**Kick-off: panel ammeter, 0 to 15 A AC**

Builders of small switchboards and motor controls want a plain analogue ammeter in the door, so that an operator sees a load change at a glance. We expect to sell 20,000 a year. It competes in the middle of the market: cost matters, but not at the price of a sticking needle.

**Fit**
- Panels are 1.5 to 6 mm thick, steel or aluminium, punched to the ANSI C39.1 2½ inch pattern: a 56.5 mm round hole, and clearance holes for 4-40 studs on a 47.6 mm square.
- Face at most 75 mm square, standing at most 18 mm proud. At most 60 mm behind the panel, terminals included.
- Under 150 g.
- Customers' cables end in ring lugs for 10-32 studs. Expect 2 N·m on the nuts and a 60 N pull on each cable.

**Reading**
- 50 and 60 Hz, RMS, within 2% of full scale. The panel's metal must not change the reading.
- Readable to half an ampere from 3 A up.
- The needle settles within 3 s.
- Zero can be set from the front with a screwdriver, by at least 5% of the scale each way.

**Electrical**
- No supply other than the measured current. Burden at 15 A at most 1.2 VA, warmed up in the hottest air.
- Fused circuits up to 600 V; 2,000 V to the panel for one minute. Any plastic that carries live parts is rated V-0.
- Motor starts drive the current past full scale for a second or so. The needle must come back unharmed.

**Surroundings**
- Cabinet air from −20 to 60 °C, 15 A continuously, with dust. People wipe the window and press on it.

---

**What the brief comes down to**

Four demands pull against each other: a low burden, enough torque to beat bearing friction, a long scale on a small face, and full insulation from an earthed panel. The worst electrical case is 15 A continuously in air at 60 °C. The worst mechanical cases are 2 N·m and 60 N at a terminal, and a thumb on the window.

Sizes below are in millimetres. Heights run from the panel's face.

**1. Let the current itself turn the needle**

A moving-coil meter with a rectifier and shunt must drop about 0.5 V to work the rectifier. At 15 A that is 7.5 VA, against 1.2 allowed. A current transformer would cure this, but it adds a wound part and space, and the meter would still respond to the average, not the RMS.

I choose a moving-iron movement. One coil magnetises a fixed and a moving vane alike, and they repel. Both reverse together, so the torque keeps its direction and follows the RMS current.

**2. Few turns of thick wire**

- The coil has 8.4 turns of 1.9 copper wire, giving 8.44 × 15 = 127 ampere-turns.
- With its leads it is 546 long. Over 2.84 mm² that is 3.3 mΩ cold.
- I estimate 30 K of self-heating. At 90 °C the resistance is 4.2 mΩ, so 15² × 0.0042 = 0.95 VA.
- Wire of 1.6 would raise this by (1.9/1.6)² to 1.34 VA and fail.

**3. Iron that shapes the scale**

- The moving vane is DC01 steel, 0.15 thick to keep the pivots lightly loaded.
- The fixed vane is M400-50A electrical steel, 0.5 thick. Its leg does the repelling.
- Repulsion fades as the vanes part, so the fixed vane's foot crosses the moving vane's path, 1.9 from that vane's end, to hold up the torque in the upper half of the scale.
- The foot slides 0.7 each way under one screw, to calibrate full scale.
- Annealed nickel-iron would follow the scale more closely, but it costs a special alloy and a heat treatment. The plain steels save that, but on my estimates they miss the 2%.

**4. A spring that outweighs friction**

The phosphor bronze hairspring is 0.05 × 0.25, with 104 free. Its rate is E·b·t³/12L = 2.75 µN·m per radian, so 90° takes 4.3 µN·m.

The staff is aluminium and runs on hardened pivots in sprung sapphire cups. End play is 0.05 and the cups are 0.4 deep, so the staff cannot drop out. The vane's leaf hangs opposite the pointer and balances most of it. Three brass coils on the pointer's cross trim the rest.

**5. Damping without a magnet or an air chamber**

A 2.9 drum on the staff turns in silicone fluid of 5,000 cSt in a 3.6 well. Its drag over the spring's rate is 0.55/2.75 = 0.2 s, so the needle should settle in about a second. The drum sits 0.9 below a sharp lip that holds the fluid back.

In the hottest duty the drum may reach about 80 °C, which is the lasting limit of ABS. It is therefore moulded in the bobbin's PBT, which lasts at well over 100 °C.

**6. Pivot low, scale long**

With the pivot at the face's centre and the same margin at the top, the ticks would start at radius 21. Half an ampere would then be only 1.1 wide. Setting the pivot 9 below centre puts them at radius 30.1, where the closest half-ampere steps above 3 A are 2.9°, or 1.5.

The scale spans 90°. The pointer runs 1.4 above the dial. Two horns on the bridge stop it 6° beyond each end.

Ticks alone would not tell 6 A from 9 A. Each third ampere therefore has a figure, 3.2 high, and an A above the pivot names the unit. They are engraved 0.15 deep. The pointer passes between the two figures of 12 and 15.

**7. Zero from the front, held still**

The adjuster's pin stands 0.65 off centre and pushes a forked lever 5 from the staff's axis. The lever carries the spring's outer end. After the play of pin and lever it shifts zero by 5.7° each way. The adjuster can turn all the way round without harm.

A wave washer holds the lever, and an O-ring holds the adjuster and keeps dust out. Eight crush ribs stop the cover, and so the pin, from shifting.

**8. A plastic case between live metal and the panel**

- A die-cast zinc case fails on insulation. Its barrel alone (π × 53.5 × 2 × 38 = 12.8 cm³) would weigh 84 g, against 15 g in plastic, and take the meter past 150 g.
- The base is V-0 polycarbonate. The studs' heads are buried under 1.6 of plastic, so the dial cannot touch them.
- The studs' shoulders seat on the panel, so the nuts squeeze no plastic.
- The bobbin is V-0 PBT with 30% glass. Nylon would swell by more than the end play.
- Terminal heads sit in hexagonal sockets in the floor, so the nut's torque does not reach the coil's solder joints. A rib 7 high parts the lugs.

**9. Keep the panel and the thumb out of the reading**

A 0.8 mild-steel ring round the coil shields the vanes from a steel panel. Two bumpers in the window stop 0.27 above the dial's screws, while the front jewel screw lies 1.8 below the window. A press therefore lands on the screws. A fluted mask hides the bearing, the screws and the dial's opening.

**Making 20,000 a year**

- *Base, cover, mask, adjuster, bobbin, damper drum:* injection moulded. This asks for draft and a straight pull. The bobbin has one flange only, so its tool needs no slide. The base is moulded round its studs, with windows under the catches.
- *Vanes, bridge, lever, pointer, shield:* stamped and formed. Bends have an inner radius of at least one thickness.
- *Dial:* stamped aluminium, with engraved ticks, figures and unit mark, then painted.
- *Studs and terminals:* cold-headed brass with rolled threads.
- *Staff and hub:* turned, with shoulders that place the drum, the hub and the pointer.
- *Coil, hairspring, balance weights:* formed from wire. The coil is varnished, except at its ends.
- *Bought:* jewel screws, pivots, O-ring, screws, nuts and washers. The 2.2 × 6.5 screws are stainless, to leave the field alone.

**Order of assembly**

1. Stake the pointer to the hub, solder on the hairspring and slip on the weights.
2. Crimp the vane on the staff, bond on the drum and hub, then the pivots.
3. Solder the terminals to the coil in a jig.
4. Fit the rear jewel screw, shield, coil and fixed vane to the bobbin. Dose the fluid.
5. Lower the staff in at full scale, so that its vane passes the fixed vane's foot, and turn it to zero.
6. Fit the bridge, front jewel screw, lever, washers and nut. Solder the spring to the lever and balance the movement.
7. Screw the movement into the base and tighten the inner terminal nuts.
8. Slide the dial down under the pointer, screw it on and calibrate.
9. Fit O-ring, adjuster and mask to the cover, and snap it on.
10. Run on the outer terminal hardware, then the mounting lock washers and nuts.

**Check against the brief**

| Target | Verdict |
|---|---|
| Panel pattern | Met: 55.5 barrel, studs on 47.6 |
| Panels to 6 mm | Met: panel, washer and nut take 9.2 of a 12 stud |
| Face, front, depth | Met: 68.1, 15.5 with the adjuster's play, 54 |
| Mass | Met: about 110 g |
| 10-32 lugs | Met: nuts and washers take 9.6 of the 16 that stand out, which leaves 6.4 for the lug |
| 2 N·m and 60 N | To be tested; the pull puts 1.2 MPa under the terminal's head |
| 2% accuracy | Missed on my estimates: 2.3° of error against 1.8°, without the spring's change with temperature |
| Panel's metal | To be tested |
| Half-ampere reading | Met with the present vanes' ticks: steps of at least 1.5 from 3 A up, and a figure each 3 A |
| Settling in 3 s | To be tested, above all at −20 °C |
| Zero range | Not shown: 6.3% each way as drawn, but the spare 1.2° is 0.1 at the pin, and the adjuster's journal alone can shift that far. The tolerances must be added up and the pin's throw raised to suit |
| No other supply | Met |
| Burden | Met: 0.95 VA, on the estimated self-heating |
| 600 V circuits, 2,000 V | To be tested; 32 of barrel parts the rear face from a 6 mm panel |
| V-0 plastics | Met by grade: base and bobbin |
| Motor starts | To be tested |
| −20 to 60 °C, 15 A | To be tested |
| Dust, window wiped and pressed | To be tested; wiping can charge the bare polycarbonate and pull the needle, so the cover needs an antistatic coat, which isn't in the model yet |
| Cost | Not costed |

**Weak spots, and what must change**

- 2% is 1.8° of pointer. I estimate up to 1.6° of scale error from these steels, and pivot friction worth 0.7° comes on top, which makes 2.3°. The spring also softens as it warms; that error must still be worked out. Both vanes must change to annealed nickel-iron, with the torque and the ticks worked out anew, and first samples must then show that all three errors together stay within 1.8° from −20 to 60 °C.
- A stiff spring paired with poor vane metal can use up the calibration slide. The springs must therefore be sorted by rate and each vane lot tried in a master movement, to pair the stiffest springs with the strongest vanes.
- The shield does little against a field along the staff, so the meter must stay away from heavy busbars. A fitting sheet in the box must say so, and is still to be written; the safe distance is still to be tested.

The model that follows still has the steel vanes, the pin's throw of 0.65 and the uncoated window. I won't release it until they are put right.

design.py (build123d, millimetres) builds the pieces and their assembly, and ends with product, the parts list, where each made piece names the folder of its shop programs. Its other words: bodies: what moves as one, the first standing still; joins: how the copies of a body hold; joints: a tree, each at 0 in the pose drawn; holds_by: the pair that keeps a setting, or hand, or load; flexible: thin and springy; stops: copies that meet at the end of a range; loops: pins that close a linkage; springs: their two ends; order: each copy with the way it comes from, and how far; show: about six seconds of the product at work; stands: false if it is held, hung or bolted down; mounted: what a wall, door or bench holds; along: threaded on before the wire is fixed; part_of: the larger machine; yearly: how many are made in a year; spec: the ratings, loads, sizes and flows of such a product; turn: leaves its place by turning. Part 1 of 2:

FILE: design.py
"""Moving-iron AC panel ammeter, 0 to 15 A. Pieces are drawn dial up: z = 0 is the panel's face."""
from math import acos, asin, atan2, cos, degrees, hypot, radians, sin, tan

from build123d import *


# Base
FACE, FACE_R = 68, 2.2
CORNER = 0.947  # span of the corners over span of the bowed sides
WALL, DRAFT, BEND_R = 2, 1, 0.6
RIM_Z, RIM_PLAY = 5, 0.15
RIB_AT, RIB_W, RIB_CRUSH = 22, 0.6, 0.1  # crush ribs in the rim, which hold the cover, and so the zero, still
BARREL_D, BARREL_L = 55.5, 38  # ANSI C39.1 2 1/2 inch case, for a 56.5 panel hole
STUD_SQUARE = 47.6  # ANSI C39.1 stud pattern
STUD_BOSS_D = 9.4  # closed over the stud's head, to insulate the panel from the dial
SEAT_WALL, SEAT_Z = 1.5, 5.3  # ring that backs the dial
POST_X, POST_Y, POST_D = 17.5, 7, 7.2  # movement posts, from the staff
POST_CORE_D, POST_CORE_Z = 4, -12
POST_PEG_D, POST_PEG_H = 4, 1  # pilots that centre the movement under the zero adjuster
KEY_D, KEY_H = 13.5, 4  # sockets that key the terminals against 2 N m
BARRIER = (2, 20, 7)  # rib between the lugs
SHIELD_REST = (1.6, 6)  # ribs that keep the shield on its spigot
FLOOR_Z = WALL - BARREL_L

# Cover, mask and zero adjuster
SKIRT, SKIRT_R, COVER_WALL = 63.4, 1.6, 1.5
STEP_Z, COVER_Z = 8.5, 13
CROWN, CROWN_TOP, CROWN_EDGE = 60.4, 58.8, 1
FACET_D, FACET_SLOPE = 80, 33  # the cone that cuts the crown's four corners
BARB_X, BARB_W, BARB_OUT, BARB_Z, BARB_PLAY = 15, 8, 0.6, 3.7, 0.1
LUG_W, LUG_OUT = 6, 0.5  # carries the gate, and lets the cover into the rim one way only
MASK_TOP_W, MASK_FOOT_W, MASK_TOP_Y, MASK_BOW = 41.4, 51.2, -1, 0.9
MASK_T, MASK_LAND, MASK_SLOPE, MASK_R = 2.2, 0.8, 35, 1.5
FLUTES, FLUTE_PITCH, FLUTE_DEPTH, FLUTE_Y = 13, 2.23, 0.3, -2.1
PEG_X, PEG_D, PEG_H = 14, 2.5, 0.8
KNOB_D, KNOB_PLAY, KNOB_RING_D, KNOB_DROP = 6.6, 0.25, 7.8, 5
KNOB_SLOT = (5.4, 0.8, 1)
KNOB_FLANGE_D, KNOB_FLANGE_T = 8.6, 0.8
JOURNAL_D, JOURNAL_Z, GLAND_D, GLAND_H, GLAND_BOSS_D = 4, 10.6, 5.5, 1.4, 7.8
CORD_D, LEAD_IN = 1, (0.4, 20)  # O-ring, and the length and angle of the chamfers that it passes
PIN_D, PIN_THROW, PIN_PLAY, PIN_Z = 2.2, 0.65, 0.15, 6.6  # moves zero by 5.7 degrees each way
PIN_POINT = (1.35, 35)  # finds the fork from 1 mm aside as the cover is closed
BUMPER_D, BUMPER_Z = 3, 8.2  # a push on the window lands on the dial's screws, and not on the jewel

# Dial
AXIS_Y = -9
DIAL, DIAL_R, DIAL_T, DIAL_Z = 58.6, 1.5, 0.6, 5.5
DIAL_EYE_R = 8.8
DIAL_GAP_W, DIAL_GAP_Y, DIAL_SCREW_X = 33.4, 4.4, 19.5
SWEEP, OVERRUN = 90, 6
TICK_R, TICK_VEE = 30.1, 60
TICK_SIZES = ((4.4, 0.42), (3.9, 0.38), (3.3, 0.3))  # each 3 A, each 1 A, each 0.5 A
TICK_AMPS = (0, *(n / 2 for n in range(3, 31)))
# Degrees from zero: a moving-iron scale is crowded at its low end.
TICK_ANGLES = (0, 3.5, 5.9, 8.5, 11.3, 14.2, 17.2, 20.3, 23.4, 26.5, 29.6, 32.6, 35.7, 38.9, 42.1,
               45.3, 48.6, 52, 55.5, 59, 62.6, 66.3, 70, 73.7, 77.2, 80.6, 83.7, 86.8, SWEEP)
FIGURE_R, FIGURE_W, FIGURE_H, FIGURE_LINE, FIGURE_PITCH, FIGURE_DEPTH, UNIT_Y = 27.5, 1.6, 2.8, 0.4, 2.8, 0.15, 17  # W and H between the strokes' middles
STROKES = {"a": (0, 1), "b": (1, 0.5), "c": (1, -0.5), "d": (0, -1), "e": (-1, -0.5), "f": (-1, 0.5), "g": (0, 0)}  # middles, in half widths and heights
FIGURES = {"0": "abcdef", "1": "bc", "2": "abged", "3": "abgcd", "5": "afgcd", "6": "afgedc", "9": "gfabcd", "A": "efabcg"}

# Studs, terminals and screws
STUD_D, STUD_PITCH, STUD_L, STUD_THREAD_Z = 2.84, 0.635, 12, -0.6  # 4-40 UNC
STUD_KNURL_D, STUD_KNURL_L, STUD_HEAD_D, STUD_HEAD_H, STUD_NUT = 4.6, 2.4, 6.4, 1.3, (6.35, 2.4)
TERMINAL_D, TERMINAL_PITCH, TERMINAL_L, TERMINAL_THREAD_Z = 4.83, 0.794, 18, -1.2  # 10-32 UNF
TERMINAL_X, TERMINAL_Y, TERMINAL_AF, TERMINAL_HEAD_H, TERMINAL_NUT = 12.7, 9, 9, 4, (9.5, 3.2)
CUP_D, CUP_H = 2.1, 3
WASHER, SMALL_LOCK, LARGE_LOCK = (5.3, 10, 1), (3.1, 6.2, 0.8), (5.1, 9.2, 1.2)
SCREW_D, SCREW_L, POST_SCREW_L, PILOT_D, CLEAR_D, BOSS_D = 2.2, 6.5, 9.5, 1.75, 2.5, 4.6

# Bobbin, coil and shield
DECK_Z, DECK_R, EARS = -0.5, 15, (44, 14, 2.5)
EAR_BOSS_D, EAR_BOSS_H = 6.4, 1.2
BORE_D, TUBE_D, BORE_Z, TUBE_FLOOR = 13.3, 15.9, -28, 1.5
WELL_D, WELL_BOSS_D, WELL_LIP_D, WELL_LIP_Z = 3.6, 6.8, 5.6, -25.6
WIRE_D, COIL_R, COIL_PITCH, COIL_TURNS, COIL_Z, LEAD_R = 1.9, 8.95, 2.2, 8, -8.7, 3
SHIELD_D, SHIELD_T, SHIELD_L, SHIELD_GAP, SHIELD_LEG = 26, 0.8, 21.8, 62, 1  # over 2 clear of the coil and its leads
SPIGOT_H, SPIGOT_WALL, SEAM_KEY = 3, 1.5, (1.8, 11.4)
UNDER_Z = DECK_Z - WALL

# Bridge, jewels and zero lever
BRIDGE_L, BRIDGE_W, BRIDGE_T, BRIDGE_Z = 32.4, 6, 1.2, 5.7
BRIDGE_SCREW_X, PILLAR_L, DOWEL_X, DOWEL_D, DOWEL_HOLE_D, HORN_R = 10.6, 7.4, 14.2, 1.4, 1.5, 8.5
JEWEL_D, JEWEL_PITCH, JEWEL_L, JEWEL_CUP, END_PLAY = 2, 0.4, 4, 0.4, 0.05
COLLAR_D, COLLAR_H, JEWEL_WASHER, JEWEL_NUT = JEWEL_D + BRIDGE_T, 0.9, (2.2, 5, 0.3), (4, 1)
LEVER_T, LEVER_D, LEVER_PLAY, FORK_W, FORK_L, FORK_ROOT, TAB_W, TAB_Z = 0.4, 6, 0.1, 4.8, 6.6, 3, 1.6, 4.3
WAVE_ID, WAVE_OD, WAVE_T = 3.4, 4.65, 0.09
LEVER_Z = BRIDGE_Z + BRIDGE_T

# Moving system, but for the pointer's blade
STAFF_D, STAFF_L, STAFF_Z, SEAT_BORE, BOND = 1.3, 33, -28, 1.05, 0.02  # hub, rotor and pivots slip on to a stop and are bonded
PIVOT_HOLE_D, PIVOT_L, PIVOT_OUT, PIVOT_TIP = 0.4, 3, 1.1, 0.025
ROTOR_D, ROTOR_L = 2.9, 1.5
HUB_D, HUB_Z, HUB_SEAT_D, COLLET_D, STAKE_D, STAKE_H = 2.8, 2.5, 2.1, 1.7, 2.7, 0.25
POINTER_L, POINTER_W, POINTER_TIP_W, POINTER_T = 32.4, 0.9, 0.8, 0.5
CROSS_Z, CROSS_EYE_D, CROSS_ARM, TAIL_ARM, RISER_Y, BLADE_Z = 2.9, 3.8, 7.5, 10.3, 7.5, 7.5
WEIGHT_WIRE, WEIGHT_PITCH, WEIGHT_ID, WEIGHT_TURNS = 0.5, 0.55, 1.05, 3
SIDE_WEIGHT, TAIL_WEIGHT = 5.2, 5.5  # sliding trims the balance by 60 mg mm across the pointer and along it
VANE_T, VANE_W, VANE_L, VANE_Z, VANE_CURL, VANE_LEG, VANE_LEAD, CURL_R = 0.15, 5.8, 21.5, -24.2, 280, 0.3, 12.5, 0.64
FIXED_T, FIXED_W, FIXED_X, FIXED_Y, FIXED_Z = 0.5, 4, 1.2, -3.7, -24.8
FOOT_SET, FOOT_CRANK = 1, (-0.5, -4.5)  # how far, and between which places, the foot is set toward full scale
FIXED_SCREW_X, FIXED_SLOT, FIXED_SLIDE = -9, 2.4, 1.4
FOOT_Y, FOOT_Z = FIXED_Y + FOOT_SET, DECK_Z - 0.3  # floor of the channel that guides the fixed vane
HAIR_T, HAIR_W, HAIR_PITCH, HAIR_HALVES, HAIR_Z = 0.05, 0.25, 0.48, 14, 4.5
HUB_TOP, WEIGHT_L = STAFF_Z + STAFF_L, WEIGHT_TURNS * WEIGHT_PITCH

STUDS = [(x * STUD_SQUARE / 2, y * STUD_SQUARE / 2) for x in (-1, 1) for y in (-1, 1)]
TERMINALS = [(x * TERMINAL_X, TERMINAL_Y) for x in (-1, 1)]
POSTS = [(x * POST_X, AXIS_Y + POST_Y) for x in (-1, 1)]
KNOB_Y = AXIS_Y - KNOB_DROP
ZERO_SWING = degrees(asin(PIN_THROW / KNOB_DROP))
TICKS = [(90 + SWEEP / 2 - angle, *TICK_SIZES[(amps % 3 > 0) + (amps % 1 > 0)]) for amps, angle in zip(TICK_AMPS, TICK_ANGLES)]
VANES = Rot(0, 0, SWEEP / 2 + VANE_LEAD)  # the moving vane's weight lies opposite the pointer
VANE_SCREW = VANES * Pos(FIXED_SCREW_X, FOOT_Y)
WELL_Z = STAFF_Z - PIVOT_OUT - END_PLAY / 2 + JEWEL_CUP
TAIL_Z = WELL_Z - JEWEL_L
VANE_HOLE_Z = FOOT_Z + FIXED_T - SCREW_L - 0.6
FIXED_END = FIXED_SCREW_X - (BOSS_D + FIXED_SLIDE) / 2
LIP_H = STAKE_H * (STAKE_D ** 2 - COLLET_D ** 2) / (HUB_SEAT_D ** 2 - COLLET_D ** 2)  # the hub's lip before it is staked
HAIR_RADII = [(COLLET_D + HAIR_T + n * HAIR_PITCH) / 2 for n in range(HAIR_HALVES)]
TAB_Y = HAIR_RADII[-1] + (HAIR_PITCH + HAIR_T) / 2
LEAD_REACH = hypot(TERMINAL_X, TERMINAL_Y - AXIS_Y)
LEAD_ANGLE = degrees(atan2(TERMINAL_Y - AXIS_Y, TERMINAL_X) - acos(COIL_R / LEAD_REACH))  # where the front lead leaves the coil
COIL_ANGLE = 360 * COIL_TURNS + 180 + 2 * LEAD_ANGLE
COIL_REAR_Z = COIL_Z - COIL_PITCH * COIL_ANGLE / 360
LEAD_Z = FLOOR_Z + TERMINAL_HEAD_H - CUP_H + 0.2
SEAM_ANGLE = LEAD_ANGLE + degrees(acos(2 * COIL_R / (SHIELD_D + SHIELD_T)))


def pair(x, y=0):
    return [(-x, y), (x, y)]


def post(d, z0, z1, draft=0.0):
    """A round boss or hole, d across at z0, that narrows toward z1."""
    plane, h = Plane((0, 0, z0), z_dir=(0, 0, z1 - z0)), abs(z1 - z0)
    return Solid.make_cone(d / 2, d / 2 - h * tan(radians(draft)), h, plane) if draft else Solid.make_cylinder(d / 2, h, plane)


def bowed(size, r):
    """The square with bowed sides that base, cover and dial share."""
    c = CORNER * size / 2
    with BuildSketch() as outline:
        with BuildLine():
            for a in range(0, 360, 90):
                ThreePointArc(*[Vector(p).rotate(Axis.Z, a) for p in ((c, -c), (size / 2, 0), (c, c))])
        make_face()
        fillet(outline.vertices(), r)
    return outline.face()


def slab(*levels):
    """A bowed block through levels of (size, corner radius, z)."""
    return Solid.make_loft([Pos(0, 0, z) * bowed(size, r).outer_wire() for size, r, z in levels], ruled=True)


def crown(depth, r, z):
    """The cover's crown with its corner facets, depth below its outer face, from z up."""
    facet_d = FACET_D + 2 * (STEP_Z - z) * tan(radians(FACET_SLOPE)) - 2 * depth / cos(radians(FACET_SLOPE))
    with BuildPart() as block:
        add(slab((CROWN - 2 * depth, r, z), (CROWN_TOP - 2 * depth, r, COVER_Z - depth)))
        add(post(facet_d, z, COVER_Z, FACET_SLOPE), mode=Mode.INTERSECT)
    return block.part


def strip(points, t, r):
    """The section of a strip, t thick, bent along points with an inner radius r."""
    with BuildSketch() as section:
        with BuildLine():
            FilletPolyline(*points, radius=r + t / 2)
        trace(line_width=t)
    return section.sketch


def catch_windows():
    """Windows through the flange, which leave four catches in the rim."""
    with BuildPart() as windows:
        add(slab((SKIRT + 2 * BARB_OUT + 1.3, FACE_R, 0), (SKIRT + 2 * BARB_OUT + 0.8, FACE_R, BARB_Z + BARB_PLAY)))
        add(slab((SKIRT - 0.5, SKIRT_R, 0), (SKIRT, SKIRT_R, BARB_Z + BARB_PLAY)), mode=Mode.SUBTRACT)
        with BuildSketch():
            with Locations(*pair(BARB_X)):
                Rectangle(BARB_W + 1.4, 2 * FACE)
        extrude(amount=RIM_Z, taper=4, mode=Mode.INTERSECT)
    return windows.part


def crush_ribs():
    """Eight ribs near the rim's corners, with a lead-in at the top."""
    grip = SKIRT - 2 * RIB_CRUSH
    with BuildPart() as ribs:
        with PolarLocations(0, 2, 0, 180), Locations(*pair(RIB_AT)):
            Box(RIB_W, FACE, 2 * RIM_Z)
        add(slab((SKIRT + 1, SKIRT_R, WALL), (SKIRT + 1, SKIRT_R, RIM_Z - 0.2)), mode=Mode.INTERSECT)
        add(slab((grip, SKIRT_R, WALL), (grip + 0.03, SKIRT_R, BARB_Z), (SKIRT + 3 * RIM_PLAY, SKIRT_R, RIM_Z - 0.2)), mode=Mode.SUBTRACT)
    return ribs.part


def make_base(stud_rooms=True):
    bore = BARREL_D - 2 * WALL + 0.2
    with BuildPart() as base:
        add(slab((FACE + 0.1, FACE_R, 0), (FACE - 0.1, FACE_R, RIM_Z)))
        add(slab((SKIRT + 2 * RIM_PLAY, SKIRT_R, WALL), (SKIRT + 2 * RIM_PLAY + 0.1, SKIRT_R, RIM_Z)), mode=Mode.SUBTRACT)
        add(crush_ribs())
        add(catch_windows(), mode=Mode.SUBTRACT)
        with BuildSketch(Plane((0, -SKIRT / 2, RIM_Z))):
            Rectangle(LUG_W + 1.5, 2 * LUG_OUT + 1.2)
        extrude(amount=WALL - RIM_Z, taper=DRAFT, mode=Mode.SUBTRACT)
        add(post(BARREL_D, 0, -BARREL_L, DRAFT))
        fillet(base.edges().sort_by(Axis.Z)[0], WALL)
        add(post(bore + 2 * SEAT_WALL, WALL, SEAT_Z, DRAFT))
        add(post(bore, SEAT_Z, FLOOR_Z, DRAFT), mode=Mode.SUBTRACT)
        fillet(base.edges().filter_by(GeomType.CIRCLE).filter_by_position(Axis.Z, FLOOR_Z - 0.1, FLOOR_Z + 0.1).sort_by(SortBy.RADIUS)[0], WALL / 2)
        with BuildSketch(Plane.XY.offset(FLOOR_Z - WALL / 2)):
            with Locations((0, AXIS_Y)), GridLocations(0, SHIELD_D + SHIELD_REST[1] - 3, 1, 2):
                Rectangle(*SHIELD_REST)
        extrude(amount=UNDER_Z - SHIELD_L - 0.3 - FLOOR_Z + WALL / 2, taper=DRAFT)
        with Locations(*STUDS):
            add(post(STUD_BOSS_D, WALL, SEAT_Z, DRAFT))
            if stud_rooms:
                add(make_stud(), mode=Mode.SUBTRACT)
        with Locations(*POSTS):
            add(post(POST_D, FLOOR_Z, UNDER_Z, DRAFT))
            add(post(POST_CORE_D, -BARREL_L, POST_CORE_Z, DRAFT), mode=Mode.SUBTRACT)
            add(post(POST_PEG_D, UNDER_Z, UNDER_Z + POST_PEG_H))
            add(post(PILOT_D + 0.05, UNDER_Z + POST_PEG_H, DECK_Z + EAR_BOSS_H - POST_SCREW_L - 1, 0.5), mode=Mode.SUBTRACT)
        with Locations(*TERMINALS):
            add(post(KEY_D, FLOOR_Z, FLOOR_Z + KEY_H, DRAFT))
            add(post(TERMINAL_D + 0.2, FLOOR_Z, -BARREL_L), mode=Mode.SUBTRACT)
        with BuildSketch(Plane.XY.offset(FLOOR_Z)):
            with Locations(*TERMINALS):
                RegularPolygon(TERMINAL_AF / 2 + 0.1, 6, major_radius=False)
        extrude(amount=KEY_H, taper=-0.5, mode=Mode.SUBTRACT)
        with BuildSketch(Plane((0, TERMINAL_Y, -BARREL_L), x_dir=(1, 0, 0), z_dir=(0, 0, -1))):
            Rectangle(*BARRIER[:2])
        extrude(amount=BARRIER[2], taper=DRAFT)
    return base.part


def make_cover():
    inner = 2 * COVER_WALL
    with BuildPart() as cover:
        add(crown(0, SKIRT_R, STEP_Z))
        fillet(cover.edges().group_by(Axis.Z)[-1], CROWN_EDGE)
        add(slab((SKIRT, SKIRT_R, WALL), (SKIRT, SKIRT_R, BARB_Z), (SKIRT - 0.2, SKIRT_R, STEP_Z)))
        with BuildPart():  # barbs, with a lead-in of 23 degrees
            add(slab((SKIRT - 0.1, SKIRT_R, WALL), (SKIRT + 2 * BARB_OUT, SKIRT_R, BARB_Z - 0.2), (SKIRT + 2 * BARB_OUT, SKIRT_R, BARB_Z)))
            with Locations(*pair(BARB_X)):
                Box(BARB_W, 2 * FACE, 2 * COVER_Z, mode=Mode.INTERSECT)
        with BuildSketch(Plane((0, -SKIRT / 2, WALL))):
            Rectangle(LUG_W, 2 * LUG_OUT)
        extrude(amount=BARB_Z - WALL)
        add(slab((SKIRT - inner, 0.8, WALL), (SKIRT - inner - 0.2, 0.8, STEP_Z - COVER_WALL)), mode=Mode.SUBTRACT)
        add(crown(COVER_WALL, 0.8, STEP_Z - COVER_WALL), mode=Mode.SUBTRACT)
        fillet(cover.faces().filter_by(Plane.XY).sort_by(Axis.Z)[-2].edges(), COVER_WALL / 3)
        with Locations((0, KNOB_Y)):
            add(post(GLAND_BOSS_D, COVER_Z - COVER_WALL, JOURNAL_Z, DRAFT))
            add(post(GLAND_D, COVER_Z, COVER_Z - GLAND_H), mode=Mode.SUBTRACT)
            add(post(GLAND_D + 0.3, COVER_Z, COVER_Z - LEAD_IN[0] - 0.1, LEAD_IN[1]), mode=Mode.SUBTRACT)
            add(post(JOURNAL_D + 0.2, COVER_Z, JOURNAL_Z), mode=Mode.SUBTRACT)
        with Locations(*pair(DIAL_SCREW_X, AXIS_Y)):
            add(post(BUMPER_D, COVER_Z - COVER_WALL, BUMPER_Z, DRAFT))
        with Locations(*pair(PEG_X, KNOB_Y)):
            add(post(PEG_D, COVER_Z, COVER_Z + PEG_H, DRAFT))
    return cover.part


def make_mask():
    top, foot = COVER_Z + MASK_T, -CROWN_TOP / 2
    foot_y = foot * (1 - (1 - CORNER) * (MASK_FOOT_W / CROWN_TOP / CORNER) ** 2)  # follows the cover's bow
    flute_r = (FLUTE_PITCH - 0.15) ** 2 / 8 / FLUTE_DEPTH + FLUTE_DEPTH / 2
    with BuildPart() as mask:
        with BuildSketch(Plane.XY.offset(COVER_Z)) as plan:
            with BuildLine():
                brow = ThreePointArc((MASK_TOP_W / 2, MASK_TOP_Y), (0, MASK_TOP_Y + MASK_BOW), (-MASK_TOP_W / 2, MASK_TOP_Y))
                chin = ThreePointArc((-MASK_FOOT_W / 2, foot_y), (0, foot), (MASK_FOOT_W / 2, foot_y))
                Line(brow @ 1, chin @ 0)
                Line(chin @ 1, brow @ 0)
            make_face()
            fillet(plan.vertices().group_by(Axis.Y)[-1], MASK_R)
        extrude(amount=MASK_LAND)
        extrude(mask.faces().sort_by(Axis.Z)[-1], MASK_T - MASK_LAND, taper=MASK_SLOPE)
        with Locations(*[(0, FLUTE_Y - n * FLUTE_PITCH, top + flute_r - FLUTE_DEPTH) for n in range(FLUTES)]):
            Cylinder(flute_r, FACE, rotation=(0, 90, 0), mode=Mode.SUBTRACT)
        with Locations((0, KNOB_Y)):
            add(post(KNOB_FLANGE_D + 1.2, COVER_Z, COVER_Z + KNOB_FLANGE_T + KNOB_PLAY), mode=Mode.SUBTRACT)
            add(post(KNOB_D + 2 * KNOB_PLAY, COVER_Z, top), mode=Mode.SUBTRACT)
            add(post(KNOB_RING_D, top, top - 0.5), mode=Mode.SUBTRACT)
        with Locations(*pair(PEG_X, KNOB_Y)):
            add(post(PEG_D + 0.3, COVER_Z, COVER_Z + PEG_H + 0.2), mode=Mode.SUBTRACT)
    return mask.part

def make_adjuster():
    top = COVER_Z + MASK_T
    with BuildPart() as adjuster:
        add(post(KNOB_D, COVER_Z + KNOB_FLANGE_T, top, DRAFT))
        fillet(adjuster.edges().sort_by(Axis.Z)[-1], 0.3)
        add(post(KNOB_FLANGE_D, COVER_Z, COVER_Z + KNOB_FLANGE_T))
        add(post(JOURNAL_D, COVER_Z, JOURNAL_Z + LEAD_IN[0]))
        add(post(JOURNAL_D, JOURNAL_Z + LEAD_IN[0], JOURNAL_Z, LEAD_IN[1]))
        with Locations((0, -PIN_THROW)):
            add(post(PIN_D, JOURNAL_Z, PIN_Z, 0.5))
        extrude(adjuster.faces().sort_by(Axis.Z)[0], PIN_POINT[0], taper=PIN_POINT[1])
        with BuildSketch(Plane.XY.offset(top)):
            SlotOverall(*KNOB_SLOT[:2])
        extrude(amount=-KNOB_SLOT[2], mode=Mode.SUBTRACT)
    return adjuster.part


def dial_blank():
    with BuildSketch() as blank:
        add(Pos(0, -AXIS_Y) * bowed(DIAL, DIAL_R))
        Circle(DIAL_EYE_R, mode=Mode.SUBTRACT)
        with Locations((0, DIAL_GAP_Y - DIAL / 2)):
            RectangleRounded(DIAL_GAP_W, DIAL, 1, mode=Mode.SUBTRACT)
        with Locations(*pair(DIAL_SCREW_X)):
            Circle(CLEAR_D / 2, mode=Mode.SUBTRACT)
    return blank.face()

def tick_depth(width):
    return (width - 0.02) / 2 / tan(radians(TICK_VEE / 2))


def figure(text):
    """Figures of straight strokes, side by side. The pointer passes between the two of 12 and 15."""
    with BuildSketch() as strokes:
        for n, sign in enumerate(text):
            middle = (n - (len(text) - 1) / 2) * FIGURE_PITCH
            for stroke in FIGURES[sign]:
                x, y = STROKES[stroke]
                with Locations((middle + x * FIGURE_W / 2, y * FIGURE_H / 2)):
                    Rectangle(FIGURE_LINE + (FIGURE_W if x == 0 else 0), FIGURE_LINE + (0 if x == 0 else FIGURE_H / 2))
    return strokes.sketch


def make_dial():
    with BuildPart() as dial:
        extrude(Pos(0, 0, DIAL_Z) * dial_blank(), DIAL_T, dir=(0, 0, 1))
        for angle, length, width in TICKS:  # engraved, and filled black
            with BuildSketch(Plane.XY.offset(DIAL_Z + DIAL_T)):
                with PolarLocations(TICK_R + length / 2, 1, angle):
                    SlotOverall(length, width)
            extrude(amount=-tick_depth(width), taper=TICK_VEE / 2, mode=Mode.SUBTRACT)
        with BuildSketch(Plane.XY.offset(DIAL_Z + DIAL_T)):  # a figure each 3 A, and the unit
            for amps, angle in zip(TICK_AMPS, TICK_ANGLES):
                if amps % 3 == 0:
                    add(Rot(0, 0, SWEEP / 2 - angle) * Pos(0, FIGURE_R) * figure(f"{amps:.0f}"))
            add(Pos(0, UNIT_Y) * figure("A"))
        extrude(amount=-FIGURE_DEPTH, mode=Mode.SUBTRACT)
    return dial.part


def make_stud():
    """Moulded into the flange. Its knurled shoulder seats on the panel, so that the nut squeezes no plastic."""
    with BuildPart() as stud:
        add(post(STUD_HEAD_D, STUD_KNURL_L, STUD_KNURL_L + STUD_HEAD_H))
        fillet(stud.edges().sort_by(Axis.Z)[-1], 0.3)
        add(post(STUD_KNURL_D, 0, STUD_KNURL_L))
        add(post(STUD_D, 0, -STUD_L))
        chamfer(stud.edges().sort_by(Axis.Z)[0], 0.3)
    return stud.part


def make_terminal():
    with BuildPart() as terminal:
        with BuildSketch():
            RegularPolygon(TERMINAL_AF / 2, 6, major_radius=False)
        extrude(amount=TERMINAL_HEAD_H)
        add(post(TERMINAL_D, 0, -TERMINAL_L))
        chamfer(terminal.edges().sort_by(Axis.Z)[0], 0.4)
        add(post(CUP_D, TERMINAL_HEAD_H, TERMINAL_HEAD_H - CUP_H), mode=Mode.SUBTRACT)  # solder cup
    return terminal.part


def make_bobbin(jewel_hole=JEWEL_D):
    behind = (LEAD_ANGLE - degrees(atan2(VANE_SCREW.position.Y, VANE_SCREW.position.X))) / 360  # turns from the front lead
    rest_z = COIL_Z - behind * COIL_PITCH + WIRE_D / 2 + 0.1
    with BuildPart() as bobbin:
        with BuildSketch(Plane.XY.offset(UNDER_Z)):
            Circle(DECK_R)
            with Locations((0, POST_Y / 2)):
                RectangleRounded(*EARS)
        extrude(amount=WALL)
        with Locations(*pair(POST_X, POST_Y)):
            add(post(EAR_BOSS_D, DECK_Z, DECK_Z + EAR_BOSS_H))
            add(post(CLEAR_D, UNDER_Z, DECK_Z + EAR_BOSS_H), mode=Mode.SUBTRACT)
        with BuildSketch(Plane.XY.offset(UNDER_Z)):  # a hole and a slot for the posts' pilots
            with Locations((-POST_X, POST_Y)):
                Circle(POST_PEG_D / 2 + 0.05)
            with Locations((POST_X, POST_Y)):
                SlotCenterToCenter(0.5, POST_PEG_D + 0.1)
        extrude(amount=EAR_BOSS_H, mode=Mode.SUBTRACT)
        add(post(SHIELD_D - 0.2, UNDER_Z, UNDER_Z - SPIGOT_H))
        chamfer(bobbin.edges().sort_by(Axis.Z)[0], 0.3)
        add(post(SHIELD_D - 2 * SPIGOT_WALL, UNDER_Z, UNDER_Z - SPIGOT_H), mode=Mode.SUBTRACT)
        with BuildSketch(Plane.XY.offset(UNDER_Z)):  # key in the shield's seam
            with PolarLocations(SHIELD_D / 2 - 0.9, 1, SEAM_ANGLE):
                Rectangle(*SEAM_KEY)
        extrude(amount=-SPIGOT_H)
        add(post(TUBE_D, UNDER_Z, BORE_Z - TUBE_FLOOR, 0.6))
        add(post(WELL_BOSS_D, BORE_Z - TUBE_FLOOR, TAIL_Z, DRAFT))
        fillet([e for e in bobbin.edges().filter_by(GeomType.CIRCLE) if e.arc_center.Z < 0 and WELL_BOSS_D - 0.1 < 2 * e.radius < TUBE_D + 0.1], 0.6)
        with BuildSketch(Plane.XY.offset(UNDER_Z)):  # boss for the vane's screw; the coil rests on it
            SlotCenterPoint(VANE_SCREW.position * 0.75, VANE_SCREW.position, BOSS_D - 0.3)
        extrude(amount=rest_z - UNDER_Z, taper=DRAFT)
        add(post(BORE_D, DECK_Z, BORE_Z, 0.6), mode=Mode.SUBTRACT)
        add(post(WELL_LIP_D, BORE_Z, WELL_LIP_Z, DRAFT))  # a sharp lip, wiped with barrier film, keeps the fluid from creeping out
        add(post(WELL_D + 0.04, WELL_LIP_Z, WELL_Z, 0.6), mode=Mode.SUBTRACT)  # damper well
        add(post(jewel_hole, WELL_Z, TAIL_Z), mode=Mode.SUBTRACT)
        with BuildSketch(Plane.XY.offset(DECK_Z)):
            with Locations(*pair(BRIDGE_SCREW_X + PILLAR_L / 2 - BOSS_D / 2)):
                SlotOverall(PILLAR_L, BOSS_D)
        extrude(amount=BRIDGE_Z - DECK_Z, taper=DRAFT)
        with Locations(*pair(DOWEL_X)):
            add(post(DOWEL_D, BRIDGE_Z, LEVER_Z, DRAFT))
        with Locations(*pair(BRIDGE_SCREW_X)):
            add(post(PILOT_D, BRIDGE_Z, LEVER_Z - SCREW_L - 0.7), mode=Mode.SUBTRACT)
        with Locations(*pair(DIAL_SCREW_X)):
            add(post(BOSS_D, DECK_Z, DIAL_Z, DRAFT))
            add(post(PILOT_D, DIAL_Z, UNDER_Z), mode=Mode.SUBTRACT)
        with Locations(VANE_SCREW):
            add(post(PILOT_D, DECK_Z, VANE_HOLE_Z), mode=Mode.SUBTRACT)
        with BuildSketch(Plane.XY.offset(FOOT_Z)):
            with Locations(VANE_SCREW):
                Rectangle(DECK_R, FIXED_W + 0.3)
        extrude(amount=DECK_Z - FOOT_Z, mode=Mode.SUBTRACT)
    return bobbin.part


def make_coil():
    """Enamelled wire, its turns held apart by the varnish. 127 ampere-turns and 3.3 milliohms: under 1 VA at 15 A, also when hot."""
    turns = Rot(0, 0, 180 - LEAD_ANGLE) * Edge.make_helix(COIL_PITCH, COIL_Z - COIL_REAR_Z, COIL_R, (0, 0, COIL_REAR_Z))
    with BuildPart() as coil:
        with BuildSketch(Plane(turns @ 0, z_dir=(turns @ 0).cross(Vector(0, 0, 1)))):
            Circle(WIRE_D / 2)
        sweep(path=turns, is_frenet=True)
        for (x, y), end in zip(TERMINALS, (turns @ 0, turns @ 1)):
            with BuildLine():
                lead = FilletPolyline((x, y - AXIS_Y, LEAD_Z), (x, y - AXIS_Y, end.Z), end, radius=LEAD_R)
            with BuildSketch(Plane((x, y - AXIS_Y, LEAD_Z))):
                Circle(WIRE_D / 2)
            sweep(path=lead)
    return coil.part


def make_shield():
    with BuildPart() as shield:
        with BuildSketch(Plane.XY.offset(UNDER_Z)):
            with BuildLine():  # the front lead leaves by the open seam
                ring = CenterArc((0, 0), (SHIELD_D + SHIELD_T) / 2, 0, 360 - SHIELD_GAP)
                Line(ring @ 0 - (ring % 0) * SHIELD_LEG, ring @ 0)
                Line(ring @ 1, ring @ 1 + (ring % 1) * SHIELD_LEG)
            trace(line_width=SHIELD_T)
        extrude(amount=SHIELD_L, dir=(0, 0, -1))
    return shield.part


def fixed_blank(end):
    """The fixed vane's strip, from the end of its foot to x = end."""
    edge = [(end, FIXED_Y), (FOOT_CRANK[0], FIXED_Y), (FOOT_CRANK[1], FOOT_Y), (FIXED_END, FOOT_Y)]
    with BuildSketch() as blank:
        Polygon(*[(x, y + FIXED_W / 2) for x, y in edge], *[(x, y - FIXED_W / 2) for x, y in edge[::-1]], align=None)
        with Locations((FIXED_SCREW_X, FOOT_Y)):  # sliding the vane calibrates full scale; the screw lies in the dial's gap
            SlotCenterToCenter(FIXED_SLIDE, FIXED_SLOT, mode=Mode.SUBTRACT)
    return blank.face()


def make_fixed_vane():
    """The leg repels the moving vane. The cranked foot lies 2 mm from that vane's end, and holds up the torque above 9 A."""
    z = FOOT_Z + FIXED_T / 2
    with BuildPart() as vane:
        extrude(Plane.XZ * strip([(FIXED_X, FIXED_Z), (FIXED_X, z), (FIXED_END - 1, z)], FIXED_T, BEND_R), BORE_D, both=True)
        extrude(fixed_blank(FIXED_X + FIXED_T), STAFF_L, both=True, mode=Mode.INTERSECT)
    return vane.part


def bridge_blank():
    stop = SWEEP / 2 + OVERRUN
    with BuildSketch() as blank:
        with BuildSketch(mode=Mode.PRIVATE) as horn:  # the pointer's riser stops against its edge
            Polygon((POINTER_W / 2, 4), (4, HORN_R - 1), (POINTER_W / 2, HORN_R), align=None)
        add(horn.sketch, rotation=-stop)
        mirror(about=Plane.YZ)
        Rectangle(BRIDGE_L, BRIDGE_W)
        fillet(blank.vertices(), 0.5)
    return blank.face()


def make_bridge():
    with BuildPart() as bridge:
        with BuildSketch(Plane.XY.offset(BRIDGE_Z)):
            add(bridge_blank())
            with Locations(*pair(BRIDGE_SCREW_X)):
                Circle(CLEAR_D / 2, mode=Mode.SUBTRACT)
            with Locations(*pair(DOWEL_X)):
                Circle(DOWEL_HOLE_D / 2, mode=Mode.SUBTRACT)
        extrude(amount=BRIDGE_T)
        add(post(COLLAR_D, LEVER_Z, LEVER_Z + COLLAR_H))  # extruded and tapped; the zero lever turns on it
        add(post(JEWEL_D, BRIDGE_Z, LEVER_Z + COLLAR_H), mode=Mode.SUBTRACT)
    return bridge.part


def lever_blank(tab_end):
    with BuildSketch() as blank:
        Circle(LEVER_D / 2)
        Rectangle(FORK_W, FORK_L, align=(Align.CENTER, Align.MAX))
        Rectangle(TAB_W, tab_end, align=(Align.CENTER, Align.MIN))
        with Locations((0, -FORK_ROOT - FORK_L / 2)):
            SlotOverall(FORK_L, PIN_D + PIN_PLAY, rotation=90, mode=Mode.SUBTRACT)
        fillet(blank.vertices().filter_by(lambda v: v.Y < 1 - FORK_L), 0.5)
        Circle((COLLAR_D + LEVER_PLAY) / 2, mode=Mode.SUBTRACT)
    return blank.face()


def make_lever():
    y, z = TAB_Y + LEVER_T / 2, LEVER_Z + LEVER_T / 2
    with BuildPart() as lever:
        extrude(Plane.YZ * strip([(-FORK_L - 1, z), (y, z), (y, TAB_Z)], LEVER_T, BEND_R), LEVER_D, both=True)
        extrude(lever_blank(FORK_L), COVER_Z, dir=(0, 0, 1), mode=Mode.INTERSECT)
    return lever.part


def make_staff():
    with BuildPart() as staff:
        add(post(SEAT_BORE - BOND, 0, STAFF_L))
        chamfer(staff.edges().filter_by(GeomType.CIRCLE), 0.1)
        add(post(STAFF_D, ROTOR_L, HUB_Z - STAFF_Z))  # its shoulders place rotor and hub
        add(post(PIVOT_HOLE_D, 0, PIVOT_L - PIVOT_OUT), mode=Mode.SUBTRACT)
        add(post(PIVOT_HOLE_D, STAFF_L, STAFF_L - PIVOT_L + PIVOT_OUT), mode=Mode.SUBTRACT)
    return staff.part


def make_hub(staked=True):
    seat_z = CROSS_Z + POINTER_T
    with BuildPart() as hub:
        add(post(HUB_D, HUB_Z, CROSS_Z))
        add(post(HUB_SEAT_D, CROSS_Z, seat_z))
        add(post(STAKE_D, seat_z, seat_z + STAKE_H) if staked else post(HUB_SEAT_D, seat_z, seat_z + LIP_H))
        add(post(COLLET_D, seat_z, HUB_TOP))
        add(post(SEAT_BORE, HUB_Z, HUB_TOP), mode=Mode.SUBTRACT)
    return hub.part


def make_rotor():
    """Shears 5000 cSt silicone fluid 0.9 below the lip of the bobbin's well: the pointer settles in a second without overshoot."""
    return make_ring(SEAT_BORE, ROTOR_D, ROTOR_L)


def make_moving_vane():
    r = CURL_R + VANE_T / 2
    with BuildPart() as vane:
        with BuildSketch(Plane.XY.offset(VANE_Z)):
            with BuildLine():
                leaf = Line((-r, -VANE_W), (-r, 0))
                curl = JernArc(leaf @ 1, leaf % 1, r, -VANE_CURL)
                Line(curl @ 1, curl @ 1 + (curl % 1) * VANE_LEG)
            trace(line_width=VANE_T)
        extrude(amount=VANE_L, dir=(0, 0, 1))
    return vane.part


def pointer_blank(stretch=0.0):
    root, tip = RISER_Y + 1.5 + stretch, POINTER_L + stretch
    with BuildSketch() as blank:
        Circle(CROSS_EYE_D / 2)
        Rectangle(2 * CROSS_ARM, POINTER_W)
        Polygon((POINTER_W / 2, -TAIL_ARM), (POINTER_W / 2, root), (POINTER_TIP_W / 2, tip),
                (-POINTER_TIP_W / 2, tip), (-POINTER_W / 2, root), (-POINTER_W / 2, -TAIL_ARM), align=None)
        fillet(blank.vertices().filter_by(lambda v: abs(v.Y - root) > 0.1), 0.25)
        Circle(HUB_SEAT_D / 2 + 0.025, mode=Mode.SUBTRACT)
    return blank.face()


def make_pointer():
    low, high = CROSS_Z + POINTER_T / 2, BLADE_Z + POINTER_T / 2
    with BuildPart() as pointer:  # cranked up through the dial's eye
        side = strip([(-TAIL_ARM - 1, low), (RISER_Y, low), (RISER_Y, high), (POINTER_L + 1, high)], POINTER_T, BEND_R)
        extrude(Plane.YZ * side, CROSS_ARM + 1, both=True)
        extrude(pointer_blank(), COVER_Z, dir=(0, 0, 1), mode=Mode.INTERSECT)
    return pointer.part


def make_hairspring():
    """104 long between its solder joints: 2.75 micronewton-metres a radian, 4.3 at full scale."""
    with BuildPart() as spring:
        with BuildSketch(Plane.XY.offset(HAIR_Z)):
            with BuildLine():
                for n, r in enumerate(HAIR_RADII):
                    coil = CenterArc((0, n % 2 * HAIR_PITCH / 2), r, 90 + n % 2 * 180, 180)
                PolarLine(coil @ 1, TAB_W / 2, 180)
            trace(line_width=HAIR_T)
        extrude(amount=HAIR_W)
    return spring.part


def make_ring(bore, outside, thick):
    with BuildPart() as ring:
        add(post(outside, 0, thick))
        add(post(bore, 0, thick), mode=Mode.SUBTRACT)
    return ring.part


def make_weight():
    with BuildPart() as weight:
        with BuildLine():
            turns = Helix(WEIGHT_PITCH, WEIGHT_L, (WEIGHT_ID + WEIGHT_WIRE) / 2)
        with BuildSketch(Plane(turns @ 0, z_dir=turns % 0)):
            Circle(WEIGHT_WIRE / 2)
        sweep(is_frenet=True)
    return weight.part


def make_lock_washer(bore, outside, thick):
    with BuildPart() as washer:
        add(make_ring(bore, outside, thick))
        with Locations(Location((outside / 2, 0, thick / 2), (30, 0, 0))):
            Box(outside / 2 + 1, 0.3, 4 * thick, mode=Mode.SUBTRACT)
    return washer.part


def make_wave_washer():
    wave = (COLLAR_H - LEVER_T - WAVE_T) / 2
    turns = [radians(a) for a in range(0, 360, 10)]
    rims = [Edge.make_spline([(d / 2 * cos(a), d / 2 * sin(a), wave + wave * cos(3 * a)) for a in turns], periodic=True) for d in (WAVE_ID, WAVE_OD)]
    with BuildPart() as washer:
        extrude(Face.make_surface_from_curves(*rims), amount=WAVE_T, dir=(0, 0, 1))
    return washer.part


def make_nut(d, af, high):
    with BuildPart() as nut:
        add(make_ring(d, af / cos(radians(30)) + 0.02, high))
        chamfer(nut.edges().filter_by(GeomType.CIRCLE).group_by(SortBy.RADIUS)[-1], af / 16)
        with BuildSketch():
            RegularPolygon(af / 2, 6, major_radius=False)
        extrude(amount=high, mode=Mode.INTERSECT)
    return nut.part


def make_screw(length=SCREW_L):
    with BuildPart() as screw:
        with BuildSketch(Plane.XZ):
            Polygon((0, -length), (0.2, -length), (SCREW_D / 2, 1.76 - length), (SCREW_D / 2, 0), (2.1, 0), (2.1, 1.06), (1.4, 1.83), (0, 1.83), align=None)
        revolve(axis=Axis.Z)
        with Locations((0, 0, 1.83)):
            Box(2.2, 0.5, 2, mode=Mode.SUBTRACT)
            Box(0.5, 2.2, 2, mode=Mode.SUBTRACT)
    return screw.part


def make_jewel_screw():
    with BuildPart() as screw:
        add(post(JEWEL_D, 0, JEWEL_L))
        chamfer(screw.edges().filter_by(GeomType.CIRCLE), 0.2)
        add(post(2 * (JEWEL_CUP + PIVOT_TIP), 0, JEWEL_CUP, 45), mode=Mode.SUBTRACT)
        with Locations((0, 0, JEWEL_L)):
            Box(JEWEL_D, 0.35, 1.2, mode=Mode.SUBTRACT)
    return screw.part


def make_pivot():
    d = PIVOT_HOLE_D - BOND
    cone = (d / 2 - PIVOT_TIP) / tan(radians(30))
    with BuildPart() as pivot:
        add(post(d, PIVOT_OUT - PIVOT_L, PIVOT_OUT - cone))
        add(post(d, PIVOT_OUT - cone, PIVOT_OUT, 30))
    return pivot.part


def make_o_ring():
    with BuildPart() as ring:
        Torus((JOURNAL_D + CORD_D) / 2, CORD_D / 2)
    return ring.part


CASE = Pos(0, 0, FACE / 2 + 0.05) * Rot(90, 0, 0)
MOVEMENT = CASE * Pos(0, AXIS_Y)
AT_ZERO = MOVEMENT * Rot(0, 0, SWEEP / 2)
OVER = Rot(180, 0, 0)

if __name__ == "__main__":
    stud, terminal, screw, jewel, pivot, weight = make_stud(), make_terminal(), make_screw(), make_jewel_screw(), make_pivot(), make_weight()
    washer, small_lock, large_lock = make_ring(*WASHER), make_lock_washer(*SMALL_LOCK), make_lock_washer(*LARGE_LOCK)
    stud_nut, terminal_nut = make_nut(STUD_D, *STUD_NUT), make_nut(TERMINAL_D, *TERMINAL_NUT)
    stud_backs = [CASE * Pos(x, y) * OVER for x, y in STUDS]

    lugs = [CASE * Pos(x, y, -BARREL_L) * OVER for x, y in TERMINALS]
    lug_z = WASHER[2] + TERMINAL_NUT[1]
    arms = [AT_ZERO * Rot(0, 0, a) * Pos(0, r - WEIGHT_L / 2, CROSS_Z + POINTER_T / 2) * Rot(-90, 0, 0) for a, r in ((90, SIDE_WEIGHT), (180, TAIL_WEIGHT), (270, SIDE_WEIGHT))]

    assembly = Compound(children=[
        CASE * make_base(),  # Base-1
        CASE * make_cover(),  # Cover-1
        CASE * make_mask(),  # Mask-1
        CASE * Pos(0, KNOB_Y) * make_adjuster(),  # Zero adjuster-1
        CASE * Pos(0, KNOB_Y, COVER_Z - GLAND_H / 2) * make_o_ring(),  # O-ring-1
        MOVEMENT * make_dial(),  # Dial-1
        *[CASE * Pos(x, y) * stud for x, y in STUDS],  # Mounting stud
        *[place * small_lock for place in stud_backs],  # Mounting lock washer
        *[place * Pos(0, 0, SMALL_LOCK[2]) * stud_nut for place in stud_backs],  # Mounting nut
        *[CASE * Pos(x, y, FLOOR_Z) * terminal for x, y in TERMINALS],  # Terminal
        *[place * Pos(0, 0, z) * washer for z in (0, lug_z) for place in lugs],  # Terminal washer
        *[place * Pos(0, 0, lug_z + WASHER[2]) * large_lock for place in lugs],  # Terminal lock washer
        *[place * Pos(0, 0, z) * terminal_nut for z in (WASHER[2], lug_z + WASHER[2] + LARGE_LOCK[2]) for place in lugs],  # Terminal nut
        MOVEMENT * make_bobbin(),  # Bobbin-1
        MOVEMENT * make_coil(),  # Field coil-1
        MOVEMENT * Rot(0, 0, SEAM_ANGLE + SHIELD_GAP / 2) * make_shield(),  # Shield-1
        MOVEMENT * VANES * make_fixed_vane(),  # Fixed vane-1
        MOVEMENT * make_bridge(),  # Bridge-1
        MOVEMENT * Pos(0, 0, WELL_Z) * OVER * jewel,  # Jewel screw-1
        MOVEMENT * Pos(0, 0, STAFF_Z + STAFF_L + PIVOT_OUT + END_PLAY / 2 - JEWEL_CUP) * jewel,  # Jewel screw-2
        MOVEMENT * make_lever(),  # Zero lever-1
        MOVEMENT * Pos(0, 0, LEVER_Z + LEVER_T) * make_wave_washer(),  # Wave washer-1
        MOVEMENT * Pos(0, 0, LEVER_Z + COLLAR_H) * make_ring(*JEWEL_WASHER),  # Jewel washer-1
        MOVEMENT * Pos(0, 0, LEVER_Z + COLLAR_H + JEWEL_WASHER[2]) * make_nut(JEWEL_D, *JEWEL_NUT),  # Jewel nut-1
        MOVEMENT * Pos(0, 0, STAFF_Z) * make_staff(),  # Staff-1
        MOVEMENT * Pos(0, 0, STAFF_Z) * OVER * pivot,  # Pivot-1
        MOVEMENT * Pos(0, 0, STAFF_Z + STAFF_L) * pivot,  # Pivot-2
        MOVEMENT * Pos(0, 0, STAFF_Z) * make_rotor(),  # Damper rotor-1
        MOVEMENT * VANES * make_moving_vane(),  # Moving vane-1
        MOVEMENT * make_hub(),  # Hub-1
        AT_ZERO * make_pointer(),  # Pointer-1
        *[place * weight for place in arms],  # Balance weight
        MOVEMENT * make_hairspring(),  # Hairspring-1
        MOVEMENT * VANE_SCREW * Pos(0, 0, FOOT_Z + FIXED_T) * screw,  # Screw-1
        *[MOVEMENT * Pos(x, y, LEVER_Z) * screw for x, y in pair(BRIDGE_SCREW_X)],  # Screw
        *[MOVEMENT * Pos(x, y, DIAL_Z + DIAL_T) * screw for x, y in pair(DIAL_SCREW_X)],  # Screw
        *[CASE * Pos(x, y, DECK_Z + EAR_BOSS_H) * make_screw(POST_SCREW_L) for x, y in POSTS],  # Post screw
    ])


def at(x, y, z):
    """A point measured from the staff's axis at the panel's face."""
    return list((MOVEMENT * Pos(x, y, z)).position)


def made(folder, material, finish, **more):
    return {"folder": folder, "material": material, "finish": finish, **more}


def thread(male, d, pitch, z0, z1):
    return [{"male": male, "d": d, "pitch": pitch, "from": [0, 0, z0], "to": [0, 0, z1]}]


def copies(name, *numbers):
    return [f"{name}-{n}" for n in numbers]


def put(names, way, travel=45):
    return {"put": names if isinstance(names, list) else [names], "from": way, "travel": travel}


FRONT, REAR, ABOVE = [0, -1, 0], [0, 1, 0], [0, 0, 1]
product = {
    "name": "Moving-iron AC panel ammeter, 0-15 A",
    "yearly": 20000,
    "pieces": {
        "Base": made("base", "PC V0", "black plastic"),
        "Cover": made("cover", "PC", "clear"),
        "Mask": made("mask", "PC", "#26282a plastic"),
        "Zero adjuster": made("adjuster", "acetal (POM)", "#202122 plastic"),
        "Dial": made("dial", "aluminium 5052-H32", "white paint", inside="black paint"),
        "Mounting stud": made("stud", "brass C260", "brass", threads=thread(True, STUD_D, STUD_PITCH, -STUD_L, STUD_THREAD_Z)),
        "Terminal": made("terminal", "brass C260", "brass", threads=thread(True, TERMINAL_D, TERMINAL_PITCH, -TERMINAL_L, TERMINAL_THREAD_Z)),
        "Bobbin": made("bobbin", "PBT-GF30 V0", "black plastic", threads=thread(False, JEWEL_D, JEWEL_PITCH, TAIL_Z, WELL_Z)),  # nylon would swell by more than the end play
        "Field coil": made("coil", "copper", "copper"),
        "Shield": made("shield", "steel DC01", "zinc steel"),
        "Fixed vane": made("fixed_vane", "electrical steel M400-50A", "nickel"),
        "Bridge": made("bridge", "brass C260", "brass", threads=thread(False, JEWEL_D, JEWEL_PITCH, BRIDGE_Z, LEVER_Z + COLLAR_H)),
        "Zero lever": made("lever", "brass C260", "brass"),
        "Staff": made("staff", "aluminium 6061-T6", "aluminium"),
        "Damper rotor": made("rotor", "PBT-GF30 V0", "black plastic"),  # may reach 80 degrees, the lasting limit of ABS
        "Moving vane": made("moving_vane", "steel DC01", "nickel"),
        "Hub": made("hub", "brass C260", "brass", set=True),
        "Pointer": made("pointer", "aluminium 5052-H32", "black paint"),
        "Balance weight": made("weight", "brass C260", "brass"),
        "Hairspring": made("hairspring", "phosphor bronze", "bronze", flexible=True),
        "O-ring": {"bought": "ORING 4x1"},
        "Screw": {"bought": "TAPPING 2.2x6.5", "material": "stainless steel", "finish": "stainless steel"},  # A2, which leaves the field alone
        "Post screw": {"bought": "TAPPING 2.2x9.5"},
        "Jewel washer": {"bought": "ISO7089 M2"},
        "Jewel nut": {"bought": "ISO4035 M2"},
        "Terminal washer": {"bought": "ISO7089 M5", "finish": "brass"},
        "Mounting lock washer": {"bought": "spring lock washer M3, DIN 127 B, 3.1 x 6.2 x 0.8", "material": "zinc steel", "finish": "zinc steel", "grams": 0.11},
        "Terminal lock washer": {"bought": "spring lock washer M5, DIN 127 B, 5.1 x 9.2 x 1.2", "material": "zinc steel", "finish": "zinc steel", "grams": 0.4},
        "Mounting nut": {"bought": "hex nut 4-40 UNC", "material": "brass", "finish": "brass", "grams": 0.6, "threads": thread(False, STUD_D, STUD_PITCH, 0, STUD_NUT[1])},
        "Terminal nut": {"bought": "hex nut 10-32 UNF", "material": "brass", "finish": "brass", "grams": 1.6, "threads": thread(False, TERMINAL_D, TERMINAL_PITCH, 0, TERMINAL_NUT[1])},
        "Wave washer": {"bought": "wave spring washer 3.4 x 4.65 x 0.09, 0.76 free, 4.4 N at 0.38", "material": "stainless steel", "finish": "bright steel", "grams": 0.006, "flexible": True},
        "Jewel screw": {"bought": "spring-backed sapphire vee jewel bearing in brass screw M2 x 4", "material": "brass", "finish": "brass", "grams": 0.08, "threads": thread(True, JEWEL_D, JEWEL_PITCH, 0, JEWEL_L)},
        "Pivot": {"bought": "instrument pivot 0.38 x 3, 60 degrees, tip radius 0.025, hardened and polished", "material": "hardened steel", "finish": "bright steel", "grams": 0.0025},
    },
    "bodies": {
        "case": ["Base-1"],
        "adjuster": ["Zero adjuster-1"],
        "lever": ["Zero lever-1"],
        "pointer": ["Staff-1", "Pivot-1", "Pivot-2", "Damper rotor-1", "Moving vane-1", "Hub-1", "Pointer-1", "Hairspring-1", *copies("Balance weight", 1, 2, 3)],
    },
